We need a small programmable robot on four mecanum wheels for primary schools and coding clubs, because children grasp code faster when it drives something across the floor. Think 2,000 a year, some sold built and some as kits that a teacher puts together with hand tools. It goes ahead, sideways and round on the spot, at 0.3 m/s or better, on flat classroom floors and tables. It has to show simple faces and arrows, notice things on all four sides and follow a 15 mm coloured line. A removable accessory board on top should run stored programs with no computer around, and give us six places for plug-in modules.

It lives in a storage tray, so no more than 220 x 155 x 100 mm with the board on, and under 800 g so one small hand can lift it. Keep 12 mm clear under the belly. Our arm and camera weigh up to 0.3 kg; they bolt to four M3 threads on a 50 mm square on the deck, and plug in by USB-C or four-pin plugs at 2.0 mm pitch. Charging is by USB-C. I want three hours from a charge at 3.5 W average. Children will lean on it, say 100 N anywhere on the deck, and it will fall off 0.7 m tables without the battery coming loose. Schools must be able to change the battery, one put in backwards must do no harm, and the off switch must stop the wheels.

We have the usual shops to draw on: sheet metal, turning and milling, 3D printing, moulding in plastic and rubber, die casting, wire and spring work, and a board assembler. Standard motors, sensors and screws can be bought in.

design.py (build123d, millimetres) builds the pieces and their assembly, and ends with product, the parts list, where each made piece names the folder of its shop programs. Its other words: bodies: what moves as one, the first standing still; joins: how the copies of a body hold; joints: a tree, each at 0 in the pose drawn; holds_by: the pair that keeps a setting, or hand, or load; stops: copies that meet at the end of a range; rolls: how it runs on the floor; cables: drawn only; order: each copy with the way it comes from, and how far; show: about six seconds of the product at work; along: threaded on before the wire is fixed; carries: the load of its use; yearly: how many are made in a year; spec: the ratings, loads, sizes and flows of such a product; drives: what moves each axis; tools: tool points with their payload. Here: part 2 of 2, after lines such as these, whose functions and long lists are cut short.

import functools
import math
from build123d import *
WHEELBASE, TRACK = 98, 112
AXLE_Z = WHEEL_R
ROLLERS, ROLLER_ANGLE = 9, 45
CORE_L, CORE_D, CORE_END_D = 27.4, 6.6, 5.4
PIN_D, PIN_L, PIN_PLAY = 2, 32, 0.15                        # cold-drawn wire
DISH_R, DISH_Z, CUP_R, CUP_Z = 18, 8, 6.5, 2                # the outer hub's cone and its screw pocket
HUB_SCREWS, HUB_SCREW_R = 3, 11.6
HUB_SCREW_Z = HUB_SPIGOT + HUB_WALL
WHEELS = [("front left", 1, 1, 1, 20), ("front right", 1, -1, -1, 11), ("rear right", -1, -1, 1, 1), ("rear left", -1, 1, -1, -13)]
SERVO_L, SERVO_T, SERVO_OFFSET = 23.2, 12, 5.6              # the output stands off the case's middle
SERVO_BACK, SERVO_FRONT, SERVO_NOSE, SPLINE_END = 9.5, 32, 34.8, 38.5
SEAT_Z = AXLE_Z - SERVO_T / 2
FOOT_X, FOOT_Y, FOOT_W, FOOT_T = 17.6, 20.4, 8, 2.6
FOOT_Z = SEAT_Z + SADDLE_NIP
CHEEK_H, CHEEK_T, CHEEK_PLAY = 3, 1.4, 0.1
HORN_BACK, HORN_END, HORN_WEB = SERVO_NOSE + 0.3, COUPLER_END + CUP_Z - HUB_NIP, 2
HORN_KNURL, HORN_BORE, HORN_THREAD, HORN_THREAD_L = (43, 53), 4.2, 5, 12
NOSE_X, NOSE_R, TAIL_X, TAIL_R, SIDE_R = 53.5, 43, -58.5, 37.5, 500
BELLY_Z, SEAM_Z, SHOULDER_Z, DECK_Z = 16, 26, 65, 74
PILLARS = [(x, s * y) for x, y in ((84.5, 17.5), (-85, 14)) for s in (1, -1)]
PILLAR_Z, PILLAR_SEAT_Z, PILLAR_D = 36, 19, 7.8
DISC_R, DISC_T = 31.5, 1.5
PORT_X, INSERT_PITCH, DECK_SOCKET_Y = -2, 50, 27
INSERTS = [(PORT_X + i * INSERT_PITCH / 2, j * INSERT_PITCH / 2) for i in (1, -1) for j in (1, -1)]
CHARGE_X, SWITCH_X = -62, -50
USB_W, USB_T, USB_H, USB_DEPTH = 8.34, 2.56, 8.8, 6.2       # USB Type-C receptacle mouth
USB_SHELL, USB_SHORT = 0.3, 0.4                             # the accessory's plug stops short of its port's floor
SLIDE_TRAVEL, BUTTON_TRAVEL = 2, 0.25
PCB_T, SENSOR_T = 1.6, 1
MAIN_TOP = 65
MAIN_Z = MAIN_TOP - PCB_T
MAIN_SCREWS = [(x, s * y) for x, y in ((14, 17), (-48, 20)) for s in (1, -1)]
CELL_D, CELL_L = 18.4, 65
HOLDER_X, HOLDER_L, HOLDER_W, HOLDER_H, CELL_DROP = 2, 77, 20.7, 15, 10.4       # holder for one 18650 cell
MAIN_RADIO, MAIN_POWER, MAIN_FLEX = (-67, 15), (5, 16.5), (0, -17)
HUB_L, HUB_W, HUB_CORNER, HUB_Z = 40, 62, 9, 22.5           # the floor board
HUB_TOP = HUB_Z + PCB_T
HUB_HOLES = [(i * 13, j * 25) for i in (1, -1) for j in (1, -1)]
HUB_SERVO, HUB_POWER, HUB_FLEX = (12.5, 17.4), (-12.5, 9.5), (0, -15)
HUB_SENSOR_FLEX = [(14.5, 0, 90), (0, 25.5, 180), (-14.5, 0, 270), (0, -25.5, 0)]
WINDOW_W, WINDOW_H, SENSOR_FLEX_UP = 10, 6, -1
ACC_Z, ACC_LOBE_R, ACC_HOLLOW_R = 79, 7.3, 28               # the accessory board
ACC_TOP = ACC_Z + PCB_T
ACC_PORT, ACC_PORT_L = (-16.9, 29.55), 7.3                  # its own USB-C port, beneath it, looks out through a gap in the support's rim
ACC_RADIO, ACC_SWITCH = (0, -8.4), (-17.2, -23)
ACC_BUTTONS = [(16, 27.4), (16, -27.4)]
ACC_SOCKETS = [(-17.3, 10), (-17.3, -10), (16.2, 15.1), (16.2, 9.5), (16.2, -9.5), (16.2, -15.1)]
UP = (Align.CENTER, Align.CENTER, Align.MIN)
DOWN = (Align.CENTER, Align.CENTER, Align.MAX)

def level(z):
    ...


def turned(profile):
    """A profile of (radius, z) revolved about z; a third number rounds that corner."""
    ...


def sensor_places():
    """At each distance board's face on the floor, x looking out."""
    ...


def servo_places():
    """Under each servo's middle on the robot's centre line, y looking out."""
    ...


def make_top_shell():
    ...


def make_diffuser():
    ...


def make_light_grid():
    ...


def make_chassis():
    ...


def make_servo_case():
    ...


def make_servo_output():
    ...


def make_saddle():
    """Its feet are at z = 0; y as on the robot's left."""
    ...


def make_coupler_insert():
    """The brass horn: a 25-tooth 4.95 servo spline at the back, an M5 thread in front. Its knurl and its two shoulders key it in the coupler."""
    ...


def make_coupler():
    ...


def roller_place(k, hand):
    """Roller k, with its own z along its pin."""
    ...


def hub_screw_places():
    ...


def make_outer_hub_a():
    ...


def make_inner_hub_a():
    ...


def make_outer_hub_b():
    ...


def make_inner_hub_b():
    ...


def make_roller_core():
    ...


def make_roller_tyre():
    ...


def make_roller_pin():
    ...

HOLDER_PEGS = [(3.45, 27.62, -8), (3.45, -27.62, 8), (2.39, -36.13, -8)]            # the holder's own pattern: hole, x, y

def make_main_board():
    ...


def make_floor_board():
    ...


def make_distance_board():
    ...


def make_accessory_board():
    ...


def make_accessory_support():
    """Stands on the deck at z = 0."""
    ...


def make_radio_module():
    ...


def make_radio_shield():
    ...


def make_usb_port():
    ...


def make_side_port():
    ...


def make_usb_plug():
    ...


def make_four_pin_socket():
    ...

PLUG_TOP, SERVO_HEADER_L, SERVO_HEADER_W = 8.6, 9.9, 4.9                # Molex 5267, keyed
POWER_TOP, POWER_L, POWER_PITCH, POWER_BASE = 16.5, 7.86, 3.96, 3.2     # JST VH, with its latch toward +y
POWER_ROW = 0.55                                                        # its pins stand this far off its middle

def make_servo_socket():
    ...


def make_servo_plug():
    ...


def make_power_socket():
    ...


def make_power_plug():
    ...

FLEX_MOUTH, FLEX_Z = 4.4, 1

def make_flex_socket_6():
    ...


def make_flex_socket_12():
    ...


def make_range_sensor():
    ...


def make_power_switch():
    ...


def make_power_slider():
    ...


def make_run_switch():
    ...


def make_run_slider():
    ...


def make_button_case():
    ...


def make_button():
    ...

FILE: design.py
def make_cell_holder():
    with BuildPart() as p:
        Box(HOLDER_L, HOLDER_W, HOLDER_H, align=UP)
        with Locations((0, 0, CELL_DROP)):
            Cylinder(CELL_D / 2 + 0.02, CELL_L + 4, rotation=(0, 90, 0), mode=Mode.SUBTRACT)
            Box(CELL_L + 4, CELL_D - 0.8, HOLDER_H, align=UP, mode=Mode.SUBTRACT)
            Box(CELL_L - 16, HOLDER_W, HOLDER_H, align=UP, mode=Mode.SUBTRACT)
            with GridLocations(CELL_L + 2, 1, 2, 1):                    # the spring contacts
                Box(2, 6, 8)
        for d, x, y in HOLDER_PEGS:
            with Locations((-x, y)):
                Cylinder(d / 2 - 0.15, 1.5, align=DOWN)
    return p.part


def make_cell():
    return turned([(0, 0), (8.8, 0), (CELL_D / 2, 0.5), (CELL_D / 2, 63.3), (8.8, 63.8), (3.3, 63.8), (3.3, CELL_L), (0, CELL_L)])


# ---- Fasteners: the head bears on z = 0
def screw(d, length, head, height, dome, key=0):
    """dome: the part of the head's height that is rounded; key: its hexagon socket, or 0 for a cross recess."""
    with BuildPart() as p:
        with BuildSketch(Plane.XZ):
            with BuildLine():
                rim, crown = (head / 2, height * (1 - dome)), (head / 2 - height * dome * (1.2 if key else 0.8), height)
                Polyline(crown, (0, height), (0, -length), (0.38 * d, -length), (d / 2, 0.12 * d - length), (d / 2, 0), (head / 2, 0), rim)
                RadiusArc(rim, crown, -1.8 * height * dome)
            make_face()
        revolve(axis=Axis.Z)
        with BuildSketch(level(height)):
            if key:
                RegularPolygon(key / 2, 6, major_radius=False)
            else:
                Rectangle(d, d / 4)
                Rectangle(d / 4, d)
        extrude(amount=-0.65 * height, mode=Mode.SUBTRACT)
    return p.part


def insert(d, length):
    """Drawn at the size of its hole; the knurl that melts into the boss stands 0.3 proud of that"""
    with BuildPart() as p:
        Cylinder((d + 1) / 2, length, align=DOWN)
        Hole(d / 2)
    return p.part


def make_wheel_screw():
    with BuildPart() as p:                                              # ISO 7380-2 M5 x 10
        add(screw(HORN_THREAD, 10, 9.5, 2.75, 0.7, 3))
        Cylinder(11.8 / 2, 0.9, align=UP)
    return p.part


def make_body_screw():
    return screw(3, 25, 5.7, 1.65, 0.85, 2)


def make_saddle_screw():
    return screw(3, 6, 5.7, 1.65, 0.85, 2)


def make_deck_screw():
    return screw(3, 12, 5.7, 1.65, 0.85, 2)


def make_board_screw():
    return screw(2.5, 5, 4.7, 1.4, 0.85, 1.5)


def make_spline_screw():
    return screw(2, 6, 3.8, 2, 0.1, 1.5)


def make_hub_screw():
    return screw(2.2, 9.5, 4.2, 1.8, 0.5)


def make_long_insert():
    return insert(3, 6)


def make_short_insert():
    return insert(3, 4)


def make_board_insert():
    return insert(2.5, 4)


# ---- Where the copies stand
OVER = Rot(0, 180, 0)                                                   # on a board's underside, or pointing up
ON_MAIN, UNDER_MAIN, ON_HUB, ON_ACC = Pos(0, 0, MAIN_TOP), Pos(0, 0, MAIN_Z), Pos(0, 0, HUB_TOP), Pos(PORT_X, 0, ACC_TOP)
AXLES = [Plane((i * WHEELBASE / 2, 0, AXLE_Z), x_dir=(0, 0, 1), z_dir=(0, j, 0)).location for _, i, j, _, _ in WHEELS]
SERVOS = [Plane((i * WHEELBASE / 2, 0, AXLE_Z), x_dir=(-i, 0, 0), z_dir=(0, j, 0)).location for _, i, j, _, _ in WHEELS]
SHAFTS = [axle * Rot(0, 0, wheel[4]) for axle, wheel in zip(AXLES, WHEELS)]
HUBS = [shaft * Pos(0, 0, TRACK / 2) for shaft in SHAFTS]
INWARD = Rot(180, 0, 0)
ROLLER_PLACES = [hub * roller_place(k, wheel[3]) for hub, wheel in zip(HUBS, WHEELS) for k in range(ROLLERS)]
FEET = [place * Pos(s * FOOT_X, FOOT_Y) for place in servo_places() for s in (1, -1)]
SENSOR_BOARDS = [place * Plane((-SENSOR_T, 0, SEAM_Z), x_dir=(0, 1, 0), z_dir=(1, 0, 0)).location for place in sensor_places()]
SENSOR_SOCKETS = [board * Pos(0, SENSOR_FLEX_UP) * OVER * Rot(0, 0, 180) for board in SENSOR_BOARDS]
HUB_SOCKETS = [ON_HUB * Pos(x, y) * Rot(0, 0, turn) for x, y, turn in HUB_SENSOR_FLEX]
WIDE_SOCKETS = [ON_HUB * Pos(*HUB_FLEX) * Rot(0, 0, 180), UNDER_MAIN * Pos(*MAIN_FLEX) * OVER]
SERVO_SOCKETS = [ON_HUB * Pos(i * HUB_SERVO[0], j * HUB_SERVO[1]) for _, i, j, _, _ in WHEELS]
POWER_SOCKETS = [ON_HUB * Pos(*HUB_POWER) * Rot(0, 0, 180), UNDER_MAIN * Pos(*MAIN_POWER) * OVER]
RADIOS = [UNDER_MAIN * Pos(*MAIN_RADIO) * Rot(0, 0, 90) * OVER, ON_ACC * Pos(*ACC_RADIO)]
PORTS = [ON_MAIN * Pos(CHARGE_X, 0) * Rot(0, 0, 90), ON_MAIN * Pos(PORT_X, 0)]
PIN_SOCKETS = [ON_MAIN * Pos(PORT_X, s * DECK_SOCKET_Y) * Rot(0, 0, 90 - 90 * s) for s in (1, -1)] + [ON_ACC * Pos(*at) for at in ACC_SOCKETS]
SIDE_PORT = Pos(PORT_X, -ACC_PORT_L / 2, ACC_Z - USB_T / 2 - USB_SHELL) * Pos(*ACC_PORT) * Rot(-90, 0, 0)
RUN_SWITCH = ON_ACC * Pos(*ACC_SWITCH) * Rot(0, 0, 90)

if __name__ == "__main__":
    outer_a, outer_b, inner_a, inner_b = make_outer_hub_a(), make_outer_hub_b(), make_inner_hub_a(), make_inner_hub_b()

    def at(piece, places):
        return [place * piece for place in places]

    assembly = Compound(children=[
        Pos(0, 0, 0) * make_chassis(),  # Chassis-1
        Pos(0, 0, 0) * make_top_shell(),  # Top shell-1
        Pos(NOSE_X, 0, DECK_Z - DISC_T) * make_diffuser(),  # Diffuser-1
        Pos(NOSE_X, 0, MAIN_TOP) * make_light_grid(),  # Light grid-1
        *at(make_servo_case(), SERVOS),  # Servo case
        *at(make_servo_output(), SHAFTS),  # Servo output
        *at(make_saddle(), [place * Pos(0, 0, FOOT_Z) for place in servo_places()]),  # Saddle
        *at(make_coupler(), SHAFTS),  # Coupler
        *at(outer_a, HUBS[0::2]),  # Outer hub A
        *at(outer_b, HUBS[1::2]),  # Outer hub B
        *at(inner_a, [hub * INWARD for hub in HUBS[0::2]]),  # Inner hub A
        *at(inner_b, [hub * INWARD for hub in HUBS[1::2]]),  # Inner hub B
        *at(make_roller_pin(), ROLLER_PLACES),  # Roller pin
        *at(make_roller_core(), ROLLER_PLACES),  # Roller core
        *at(make_roller_tyre(), ROLLER_PLACES),  # Roller tyre
        UNDER_MAIN * make_main_board(),  # Main board-1
        Pos(0, 0, HUB_Z) * make_floor_board(),  # Floor board-1
        *at(make_distance_board(), SENSOR_BOARDS),  # Distance board
        Pos(PORT_X, 0, ACC_Z) * make_accessory_board(),  # Accessory board-1
        Pos(PORT_X, 0, DECK_Z) * make_accessory_support(),  # Accessory support-1
        *at(make_radio_module(), RADIOS),  # Radio module
        *at(make_radio_shield(), RADIOS),  # Radio shield
        *at(make_usb_port(), PORTS),  # USB port
        SIDE_PORT * make_side_port(),  # Side port-1
        Pos(PORT_X, 0, ACC_Z) * OVER * make_usb_plug(),  # USB plug-1
        *at(make_four_pin_socket(), PIN_SOCKETS),  # Four-pin socket
        *at(make_servo_socket(), SERVO_SOCKETS),  # Servo socket
        *at(make_servo_plug(), SERVO_SOCKETS),  # Servo plug
        *at(make_power_socket(), POWER_SOCKETS),  # Power socket
        *at(make_power_plug(), POWER_SOCKETS),  # Power plug
        *at(make_flex_socket_6(), SENSOR_SOCKETS + HUB_SOCKETS),  # Narrow flex socket
        *at(make_flex_socket_12(), WIDE_SOCKETS),  # Wide flex socket
        *at(make_range_sensor(), [board * Pos(0, 0, SENSOR_T) for board in SENSOR_BOARDS]),  # Range sensor
        ON_MAIN * Pos(SWITCH_X, 0) * make_power_switch(),  # Power switch-1
        ON_MAIN * Pos(SWITCH_X - SLIDE_TRAVEL / 2, 0) * make_power_slider(),  # Power slider-1
        RUN_SWITCH * make_run_switch(),  # Run switch-1
        RUN_SWITCH * Pos(SLIDE_TRAVEL / 2, 0) * make_run_slider(),  # Run slider-1
        *at(make_button_case(), [ON_ACC * Pos(*xy) for xy in ACC_BUTTONS]),  # Button case
        *at(make_button(), [ON_ACC * Pos(*xy) for xy in ACC_BUTTONS]),  # Button
        UNDER_MAIN * Pos(HOLDER_X, 0) * OVER * make_cell_holder(),  # Cell holder-1
        Pos(HOLDER_X + CELL_L / 2, 0, MAIN_Z - CELL_DROP) * Rot(0, -90, 0) * make_cell(),  # Cell-1
        *at(make_long_insert(), [Pos(*xy, DECK_Z) for xy in INSERTS] + [Pos(*xy, PILLAR_Z) * OVER for xy in PILLARS]),  # Long insert
        *at(make_short_insert(), [foot * Pos(0, 0, SEAT_Z) for foot in FEET]),  # Short insert
        *at(make_board_insert(), [Pos(*xy, MAIN_TOP) * OVER for xy in MAIN_SCREWS] + [Pos(*xy, HUB_Z) for xy in HUB_HOLES]),  # Board insert
        *at(make_coupler_insert(), SHAFTS),  # Coupler insert
        *at(make_wheel_screw(), [hub * Pos(0, 0, CUP_Z) for hub in HUBS]),  # Wheel screw
        *at(make_hub_screw(), [hub * INWARD * place * Pos(0, 0, HUB_SCREW_Z) for hub in HUBS for place in hub_screw_places()]),  # Hub screw
        *at(make_spline_screw(), [shaft * Pos(0, 0, SPLINE_END + HORN_WEB) for shaft in SHAFTS]),  # Spline screw
        *at(make_saddle_screw(), [foot * Pos(0, 0, FOOT_Z + FOOT_T) for foot in FEET]),  # Saddle screw
        *at(make_board_screw(), [UNDER_MAIN * Pos(*xy) * OVER for xy in MAIN_SCREWS] + [ON_HUB * Pos(*xy) for xy in HUB_HOLES]),  # Board screw
        *at(make_body_screw(), [Pos(*xy, PILLAR_SEAT_Z) * OVER for xy in PILLARS]),  # Body screw
        *at(make_deck_screw(), [Pos(*xy, ACC_TOP) for xy in INSERTS]),  # Deck screw
    ])


# ---- The product
def copies(name, first, last=None):
    return [f"{name}-{n}" for n in range(first, (last or first) + 1)]


def point(place, x=0, y=0, z=0):
    return [round(v, 4) for v in (place * Pos(x, y, z)).position]


def way(place, x=0, y=0, z=0):
    return [round(v, 6) for v in (place * Pos(x, y, z)).position - place.position]


def put(names, source, travel):
    return {"put": [names] if isinstance(names, str) else names, "from": source, "travel": travel}


def hubs_of(w):
    return [f"{half} hub {'AB'[w % 2]}-{w // 2 + 1}" for half in ("Inner", "Outer")]


def rollers_of(w):
    return range(w * ROLLERS + 1, (w + 1) * ROLLERS + 1)


def wheel_steps(w):
    """A wheel is built from one side on its outer hub, whose pockets pinch the pins and so hold the rollers up; then the inner hub and three screws."""
    # the tyre is moulded round its core and is never slid on
    back, (inner, outer) = way(HUBS[w], z=-1), hubs_of(w)
    rollers = [{"group": f"roller {n}", "steps": [{"put": [f"Roller core-{n}"]}, put(f"Roller tyre-{n}", way(ROLLER_PLACES[n - 1], z=1), CORE_L),
                                                  put(f"Roller pin-{n}", way(ROLLER_PLACES[n - 1], z=1), PIN_L)]} for n in rollers_of(w)]
    return [*rollers, {"group": f"wheel {w + 1}", "steps": [{"put": [outer]}, put([f"@roller {n}" for n in rollers_of(w)], back, 30), put(inner, back, 22),
                                                            put(copies("Hub screw", HUB_SCREWS * w + 1, HUB_SCREWS * (w + 1)), back, 22)]}]


def drive_steps(w):
    n, out = w + 1, way(HUBS[w], z=1)
    return [{"put": [f"Servo case-{n}", f"Servo output-{n}"], "path": [[0, 0, CHEEK_H + 0.3], way(HUBS[w], z=-8), [0, 0, 45]]},
            put(f"Saddle-{n}", ABOVE, 45), put(copies("Saddle screw", 2 * n - 1, 2 * n), ABOVE, 45),
            # the coupler is moulded round its horn and is never slid on
            {"group": f"coupler {n}", "steps": [{"put": [f"Coupler insert-{n}"]}, put(f"Coupler-{n}", out, 24)]},
            put(f"@coupler {n}", out, 15), put(f"Spline screw-{n}", out, 26)]


def run(d, finish, *stations):
    return {"d": d, "finish": finish, "through": [["body", list(p), list(v)] for p, v in stations]}


def ribbon(cores, across, *stations):
    """A flat cable: its cores side by side at 0.5 pitch."""
    return [run(0.38, "white plastic", *[(Vector(p) + Vector(across) * 0.5 * (k - (cores - 1) / 2), v) for p, v in stations]) for k in range(cores)]


def servo_lead(i, j):
    """Three cores: ground, +7V and the serial bus."""
    x, y = WHEELBASE / 2 - SERVO_OFFSET - SERVO_L / 2, SERVO_BACK + 1.7
    return [run(1, "black plastic", ((i * x, j * (y + k), AXLE_Z), (-i, 0, 0)), ((i * (x - 7), j * (y + 1 + k), AXLE_Z + 6.5), (-0.1 * i, 0.2 * j, 1)),
                ((i * (HUB_SERVO[0] + 6), j * (HUB_SERVO[1] - 1.5 + k), AXLE_Z + 12 - k), (-i, 0.3 * j, 0)),
                ((i * (HUB_SERVO[0] + 2.5 * k), j * HUB_SERVO[1], HUB_TOP + PLUG_TOP), (0, 0, -1))) for k in (-1, 0, 1)]


def sensor_flex(k):
    a, b = SENSOR_SOCKETS[k], HUB_SOCKETS[k]
    start, end = Vector(point(a, 0, 1 - FLEX_MOUTH, FLEX_Z)), Vector(point(b, 0, 1 - FLEX_MOUTH, FLEX_Z))
    inward = Vector(way(b, y=1))
    if k % 2:                                                           # the side boards are near: one loop
        middle = [(start + inward * 2.2 + Vector(0, 0, 5), inward), (start + inward * 4.4 + Vector(0, 0, -0.5), (0, 0, -1))]
    else:
        middle = [(start + inward * 8 + Vector(0, 0, 8), inward), (end - inward * 22, inward)]
    return ribbon(6, way(b, x=1), (start, (0, 0, 1)), *middle, (end, inward))


def power_wire(side, finish):
    """0.75 mm2. Its loop lies inside the left fence, and lets the top shell stand beside the chassis while it is plugged in."""
    low, high = (point(socket, side * POWER_PITCH / 2, POWER_ROW, POWER_TOP) for socket in POWER_SOCKETS)
    return run(1.8, finish, (low, (0, 0, 1)), ((-17 - side, 16 - side, 49), (-1, 1, 0)), ((-24 - side, 24, 49), (0, 1, 0)), ((-16, 30 + side, 48), (1, 0, 0)),
               ((18, 30 + side, 49), (1, 0, 0)), ((24, 30 + side, 43), (0, 0, -1)), ((18, 30 + side, 37), (-1, 0, 0)), ((12, 30 + side, 37.5), (-1, 0, 0)),
               ((high[0], 24, 39.5), (0, -1, 0)), (high, (0, 0, 1)))


def wide_flex():
    """Creased to fold to and fro in one plane, between the posts of the right fence, for the same reason."""
    low, high = (point(socket, 0, 1 - FLEX_MOUTH, FLEX_Z) for socket in WIDE_SOCKETS)
    left, right, up = (0, 1, 0), (0, -1, 0), (0, 0, 1)
    return ribbon(12, (1, 0, 0), (low, left), ((0, 0, 28.5), left), ((0, 6, 28.5), left), ((0, 9, 31.5), up), ((0, 6, 34.5), right), ((0, -31, 36), right),
                  ((0, -35, 40), up), ((0, -31, 44), left), ((0, -18, 45), left), ((0, -14, 49), up), ((0, -18, 53), right), ((0, -23, 53), right),
                  ((0, -26, 56.5), up), (high, left))


ABOVE, BELOW = [0, 0, 1], [0, 0, -1]
SERVO = "serial bus servo 7 V, 23 x 12 x 29, 0.44 N m stall, 110 rpm, metal gears, two ball bearings, 12-bit magnetic encoder, with lead"
RADIO = "ESP32-S3-WROOM-1 radio module 3.3 V"
POWER_SWITCH, RUN_SLIDE, BUTTON = "slide switch SS12D07VG5 50 V 0.5 A", "slide switch JS202011JCQN 6 V 0.3 A", "tactile push button switch 6 x 6, 12 V 50 mA, with return dome"
GREY, WHITE, CREAM = "#c4c6c8 plastic", "#f4f4f0 plastic", "#efe9d6 plastic"
MAIN_TOP_PARTS = [*copies("USB port", 1, 2), *copies("Four-pin socket", 1, 2)]
MAIN_LOW_PARTS = ["Cell holder-1", "Power socket-2", "Wide flex socket-2"]
HUB_PARTS = [*copies("Servo socket", 1, 4), "Power socket-1", *copies("Narrow flex socket", 5, 8), "Wide flex socket-1"]

product = {
    "name": "Mecanum-wheel teaching robot with accessory board",
    "yearly": 2000,
    "pieces": {
        "Chassis": {"folder": "chassis", "material": "ABS", "finish": GREY},
        "Top shell": {"folder": "top_shell", "material": "ABS", "finish": WHITE},
        "Diffuser": {"folder": "diffuser", "material": "PC", "finish": "clear"},          # frosted
        "Light grid": {"folder": "light_grid", "material": "ABS", "finish": WHITE},
        "Saddle": {"folder": "saddle", "material": "ABS", "finish": "black plastic"},
        "Coupler": {"folder": "coupler", "material": "ABS", "finish": "#4fc4c0 plastic"},
        "Coupler insert": {"folder": "coupler_insert", "material": "brass C360", "finish": "brass"},
        "Outer hub A": {"folder": "outer_hub_a", "material": "ABS", "finish": GREY},
        "Outer hub B": {"folder": "outer_hub_b", "material": "ABS", "finish": GREY},
        "Inner hub A": {"folder": "inner_hub_a", "material": "ABS", "finish": GREY},
        "Inner hub B": {"folder": "inner_hub_b", "material": "ABS", "finish": GREY},
        "Roller pin": {"folder": "roller_pin", "material": "stainless steel 304", "finish": "stainless steel"},
        "Roller core": {"folder": "roller_core", "material": "PA6", "finish": "black plastic"},
        "Roller tyre": {"folder": "roller_tyre", "material": "TPE", "finish": "black rubber"},
        "Accessory support": {"folder": "accessory_support", "material": "ABS", "finish": WHITE},
        "Main board": {"folder": "main_board", "material": "FR4", "finish": "black plastic"},
        "Floor board": {"folder": "floor_board", "material": "FR4", "finish": "black plastic"},
        "Distance board": {"folder": "distance_board", "material": "FR4", "finish": "#1fb0b0 plastic"},
        "Accessory board": {"folder": "accessory_board", "material": "FR4", "finish": "#dfeaee plastic"},
        "Servo case": {"bought": SERVO, "finish": "black plastic", "grams": 19},
        "Servo output": {"bought": SERVO, "finish": "brass", "material": "brass", "grams": 1.6,
                         "threads": [{"male": False, "d": 2, "pitch": 0.4, "from": [0, 0, SPLINE_END], "to": [0, 0, SPLINE_END - 5.5]}]},
        "Radio module": {"bought": RADIO, "finish": "#1c2026 plastic", "grams": 1.6},
        "Radio shield": {"bought": RADIO, "finish": "#8d877a paint", "grams": 1},
        "USB port": {"bought": "USB-C receptacle, upright, 5 V 3 A", "finish": "blackened steel", "grams": 0.9},
        "Side port": {"bought": "USB-C receptacle, lying, 5 V 3 A", "finish": "nickel", "grams": 0.8},
        "USB plug": {"bought": "USB-C plug, upright, 11 high, 5 V 3 A", "finish": "nickel", "grams": 0.6},
        "Four-pin socket": {"bought": "4-pin socket, 2.0 pitch, 2 A", "finish": CREAM, "grams": 0.3},
        "Servo socket": {"bought": "3-pin header 5267-03A, 3 A", "finish": CREAM, "grams": 0.3},
        "Servo plug": {"bought": "3-pin plug 5264-03, 3 A", "finish": "white plastic", "grams": 0.3},
        "Power socket": {"bought": "2-pin header B2P-VH, 10 A", "finish": CREAM, "grams": 0.6},
        "Power plug": {"bought": "2-pin plug VHR-2N, 10 A", "finish": "white plastic", "grams": 0.8},
        "Narrow flex socket": {"bought": "flat-cable connector FH12-6S, 0.5 A", "finish": CREAM, "grams": 0.1},
        "Wide flex socket": {"bought": "flat-cable connector FH12-12S, 0.5 A", "finish": CREAM, "grams": 0.2},
        "Range sensor": {"bought": "VL53L0X time-of-flight sensor 3.3 V", "finish": "black plastic", "grams": 0.03},
        "Power switch": {"bought": POWER_SWITCH, "finish": "blackened steel", "grams": 0.5},
        "Power slider": {"bought": POWER_SWITCH, "finish": "dark grey plastic", "grams": 0.1},
        "Run switch": {"bought": RUN_SLIDE, "finish": "#55524c paint", "grams": 0.3},
        "Run slider": {"bought": RUN_SLIDE, "finish": "black plastic", "grams": 0.1},
        "Button case": {"bought": BUTTON, "finish": "dark grey plastic", "grams": 0.2},
        "Button": {"bought": BUTTON, "finish": "black plastic", "grams": 0.1},
        "Cell holder": {"bought": "18650 cell holder, 1042 pattern, with high-current leaf spring contacts, 15 A", "finish": "black plastic", "material": "PA6", "grams": 8},
        "Cell": {"bought": "CELL 18650", "finish": "#b02f86 plastic", "grams": 47},            # a high-capacity type: 3.5 Ah, 10 A, 38 milliohm
        "Long insert": {"bought": "INSERT M3x6"},
        "Short insert": {"bought": "INSERT M3x4"},
        "Board insert": {"bought": "INSERT M2.5x4"},
        "Wheel screw": {"bought": "flanged button head screw M5 x 10 with locking patch", "material": "steel", "finish": "blackened steel", "grams": 2.7,
                        "threads": [{"male": True, "d": HORN_THREAD, "pitch": 0.8, "from": [0, 0, 0], "to": [0, 0, -10]}]},
        "Hub screw": {"bought": "TAPPING 2.2x9.5"},
        "Spline screw": {"bought": "ISO4762 M2x6"},                                            # with a nylon locking patch
        "Saddle screw": {"bought": "ISO7380 M3x6", "finish": "blackened steel"},               # with a nylon locking patch
        "Board screw": {"bought": "ISO7380 M2.5x5"},
        "Body screw": {"bought": "ISO7380 M3x25", "finish": "blackened steel"},
        "Deck screw": {"bought": "ISO7380 M3x12", "finish": "stainless steel"},
    },
    "bodies": {
        "body": ["Chassis-1"],
        **{f"{wheel[0]} wheel": [*hubs_of(w), *(f"{name}-{w + 1}" for name in ("Servo output", "Coupler", "Coupler insert", "Spline screw", "Wheel screw")),
                                 *copies("Hub screw", HUB_SCREWS * w + 1, HUB_SCREWS * (w + 1)), *(f"Roller pin-{n}" for n in rollers_of(w))] for w, wheel in enumerate(WHEELS)},
        **{f"roller {n}": [f"Roller core-{n}", f"Roller tyre-{n}"] for w in range(4) for n in rollers_of(w)},
        "power slider": ["Power slider-1"], "run slider": ["Run slider-1"], "reset button": ["Button-1"], "action button": ["Button-2"],
    },
    "joins": [
        ["Diffuser-1", "Top shell-1", "glue"],
        ["Cell-1", "Cell holder-1", "snap"],
        *[[f"Roller tyre-{n}", f"Roller core-{n}", "overmould"] for w in range(4) for n in rollers_of(w)],
        *[[f"Coupler-{n}", f"Coupler insert-{n}", "overmould"] for n in range(1, 5)],
        # the knurled inserts are melted in with heat, not pressed cold
        *[[name, "Top shell-1", "press"] for name in copies("Long insert", 1, 8) + copies("Board insert", 1, 4)],
        *[[name, "Chassis-1", "press"] for name in copies("Short insert", 1, 8) + copies("Board insert", 5, 8)],
        *[[name, "Main board-1", "solder"] for name in [*MAIN_TOP_PARTS, *MAIN_LOW_PARTS, "Power switch-1", "Radio module-1"]],
        *[[name, "Floor board-1", "solder"] for name in HUB_PARTS],
        *[[f"{name}-{n}", f"Distance board-{n}", "solder"] for n in range(1, 5) for name in ("Range sensor", "Narrow flex socket")],
        *[[name, "Accessory board-1", "solder"] for name in [*copies("Four-pin socket", 3, 8), *copies("Button case", 1, 2), "Run switch-1", "Radio module-2", "USB plug-1", "Side port-1"]],
        # the plugs hold by their contacts and a friction ramp, and pull out by hand
        *[[f"Servo plug-{n}", f"Servo socket-{n}", "press"] for n in range(1, 5)],
        *[[f"Power plug-{n}", f"Power socket-{n}", "press"] for n in (1, 2)],
    ],
    "joints": [
        *[{"name": wheel[0], "type": "hinge", "on": "body", "moves": f"{wheel[0]} wheel", "at": point(HUBS[w]), "axis": [0, 1, 0]} for w, wheel in enumerate(WHEELS)],
        *[{"name": f"roller {n}", "type": "hinge", "on": f"{wheel[0]} wheel", "moves": f"roller {n}", "at": point(ROLLER_PLACES[n - 1]), "axis": way(ROLLER_PLACES[n - 1], z=1)}
          for w, wheel in enumerate(WHEELS) for n in rollers_of(w)],
        {"name": "power", "type": "slide", "on": "body", "moves": "power slider", "at": [SWITCH_X, 0, MAIN_TOP + 4], "axis": [1, 0, 0], "range": [0, SLIDE_TRAVEL]},
        {"name": "run", "type": "slide", "on": "body", "moves": "run slider", "at": point(RUN_SWITCH, z=3), "axis": [0, -1, 0], "range": [0, SLIDE_TRAVEL]},
        *[{"name": name, "type": "slide", "on": "body", "moves": f"{name} button", "at": point(ON_ACC, *xy, 3), "axis": BELOW, "range": [0, BUTTON_TRAVEL],
           "holds_by": [f"Button case-{n}", f"Button-{n}"]} for n, (name, xy) in enumerate(zip(("reset", "action"), ACC_BUTTONS), 1)],
    ],
    "stops": [
        *[{"joint": name.lower(), "at": end, "between": [f"{name} slider-1", f"{name} switch-1"]} for name in ("Power", "Run") for end in (0, SLIDE_TRAVEL)],
        *[{"joint": name, "at": end, "between": [f"Button-{n}", f"Button case-{n}"]} for n, name in ((1, "reset"), (2, "action")) for end in (0, BUTTON_TRAVEL)],
    ],
    "drives": [{"joint": wheel[0], "by": [f"Servo case-{n}", f"Servo output-{n}"], "rated": 0.11, "peak": 0.44, "speed": 660, "brake": False} for n, wheel in enumerate(WHEELS, 1)],
    # it also runs sideways and turns on the spot, on its free rollers; only the straight run is given
    "rolls": {"along": [1, 0, 0], "wheels": [[wheel[0], *(f"Roller tyre-{n}" for n in rollers_of(w))] for w, wheel in enumerate(WHEELS)]},
    "tools": [{"on": "Top shell-1", "at": [PORT_X, 0, DECK_Z], "payload_kg": 0.3}],
    # Rails. VBAT 3.6 V 10 A: the 18650 cell, through its protection (a short trips it), a transistor that blocks a reversed cell, and a 10 A fuse.
    #   VBUS 5 V 3 A at most: the rear USB-C port; it feeds the 1 A charger, whose two lamps show under the diffuser, and takes VSYS over from the cell, so that a charge ends.
    #   +7V 4 A at most, for the servos alone: a step-up converter (15 A switch, set to draw no more than 7 A) from VBAT, by the red and black lead (10 A) to the floor board.
    #   VSYS 3 A: VBAT or VBUS, through the transistor that the power switch works.
    #   +5V 1.5 A, a step-up of its own from VSYS (works down to 2.3 V): the display's 45 + 20 LEDs through a 0.35 A limiter (1.8 W), the middle port through
    #   a 0.5 A switch that blocks a back-feed, and the floor board (0.15 A, by the wide flat cable), which makes the sensors' own +3V3.
    #   +3V3 0.5 A, a regulator on +5V: the radio module and the deck sockets.
    # The data lines of the three USB-C ports and of the accessory's plug each have a TVS array at the connector.
    # The power switch is the stop: it opens the gate circuit of the transistor that feeds the +7V converter. The controller must also hold that
    #   transistor on, so a reset cuts the drives; it lets go at a low cell, on loss of link and while the robot stands on charge.
    # Each servo holds its own driver and encoder, and takes +7V and the serial bus by its lead (3 A) from the floor board. It draws 0.2 A when its
    #   wheel slips and 1.2 A stalled, and gives up a stall after 2 s. With all four stalled the converter's limit lets +7V sag to
    #   about 5.3 V. With 4 W of logic the cell then gives 8.5 A: over the 70 milliohm of cell, holder, fuse, transistors and copper, 3.6 V falls to 3.0 V, at which both converters still work.
    # The four range sensors (narrow flat cables) and three colour sensors hang on the floor board's I2C switch, the inertial unit on the bus itself.
    # Flat cables are one film each; their cores are drawn singly
    "cables": [
        *[core for _, i, j, _, _ in WHEELS for core in servo_lead(i, j)],
        *[core for k in range(4) for core in sensor_flex(k)],
        power_wire(1, "red plastic"), power_wire(-1, "black plastic"),
        *wide_flex(),
    ],
    "order": [
        {"put": ["Chassis-1"]},
        put(copies("Short insert", 1, 8) + copies("Board insert", 5, 8), ABOVE, 45),
        {"group": "floor board", "steps": [{"put": ["Floor board-1"]}, put(HUB_PARTS, ABOVE, 10)]},
        put("@floor board", ABOVE, 45), put(copies("Board screw", 5, 8), ABOVE, 45),
        *[step for n, board in enumerate(SENSOR_BOARDS, 1) for step in (
            {"group": f"distance board {n}", "steps": [{"put": [f"Distance board-{n}"]}, put(f"Range sensor-{n}", way(board, z=1), 5), put(f"Narrow flex socket-{n}", way(board, z=-1), 5)]},
            put(f"@distance board {n}", ABOVE, 45))],
        *[step for w in range(4) for step in drive_steps(w)],
        put([*copies("Servo plug", 1, 4), "Power plug-1"], ABOVE, 40),
        {"group": "main board", "steps": [{"put": ["Main board-1"]}, put(["Radio module-1", "Radio shield-1"], BELOW, 6), put(MAIN_LOW_PARTS, BELOW, 20), put(MAIN_TOP_PARTS, ABOVE, 12),
                                          put(["Power switch-1", "Power slider-1"], ABOVE, 12), put("Light grid-1", ABOVE, 12)]},
        # the power lead and the wide flat cable are plugged in with the shell lying beside the chassis, just before it is closed
        {"group": "top", "steps": [{"put": ["Top shell-1"]}, put(copies("Long insert", 1, 4), ABOVE, 10), put(copies("Long insert", 5, 8) + copies("Board insert", 1, 4), BELOW, 45),
                                   put("Diffuser-1", ABOVE, 6), put("@main board", BELOW, 52), put(copies("Board screw", 1, 4), BELOW, 45),
                                   put("Cell-1", BELOW, 40), put("Power plug-2", BELOW, 40)]},
        put("@top", ABOVE, 42), put(copies("Body screw", 1, 4), BELOW, 30),
        *[step for w in range(4) for step in (*wheel_steps(w), put(f"@wheel {w + 1}", way(HUBS[w], z=1), 16), put(f"Wheel screw-{w + 1}", way(HUBS[w], z=1), 26))],
        put("Accessory support-1", ABOVE, 8),
        {"group": "accessory", "steps": [{"put": ["Accessory board-1"]}, put(["USB plug-1", "Side port-1"], BELOW, 12), put(["Radio module-2", "Radio shield-2"], ABOVE, 6),
                                         put(["Run switch-1", "Run slider-1"], ABOVE, 8), *[put([f"Button case-{n}", f"Button-{n}"], ABOVE, 8) for n in (1, 2)],
                                         put(copies("Four-pin socket", 3, 8), ABOVE, 8)]},
        put("@accessory", ABOVE, 15), put(copies("Deck screw", 1, 4), ABOVE, 16),
    ],
    "show": [
        {"move": {"power": SLIDE_TRAVEL}, "seconds": 0.4},
        {"light": True, "seconds": 0.3},
        {"move": {"run": SLIDE_TRAVEL}, "seconds": 0.3},
        {"move": {"action": BUTTON_TRAVEL}, "seconds": 0.2},
        {"move": {"action": 0}, "seconds": 0.2},
        {"move": {"roll": 200}, "seconds": 1.4},
        {"move": {"roll": -200}, "seconds": 2.2},
        {"move": {"roll": 0}, "seconds": 1.4},
    ],
    "carries": [{"on": ["Top shell-1"], "newtons": 100}],
    "spec": {"size": [200, 140, 85], "grams": 702, "volts": 3.6, "watts": 3.5, "run_hours": 3,
             "loads": [{"joint": wheel[0], "newton_metres": 0.44} for wheel in WHEELS]},
}
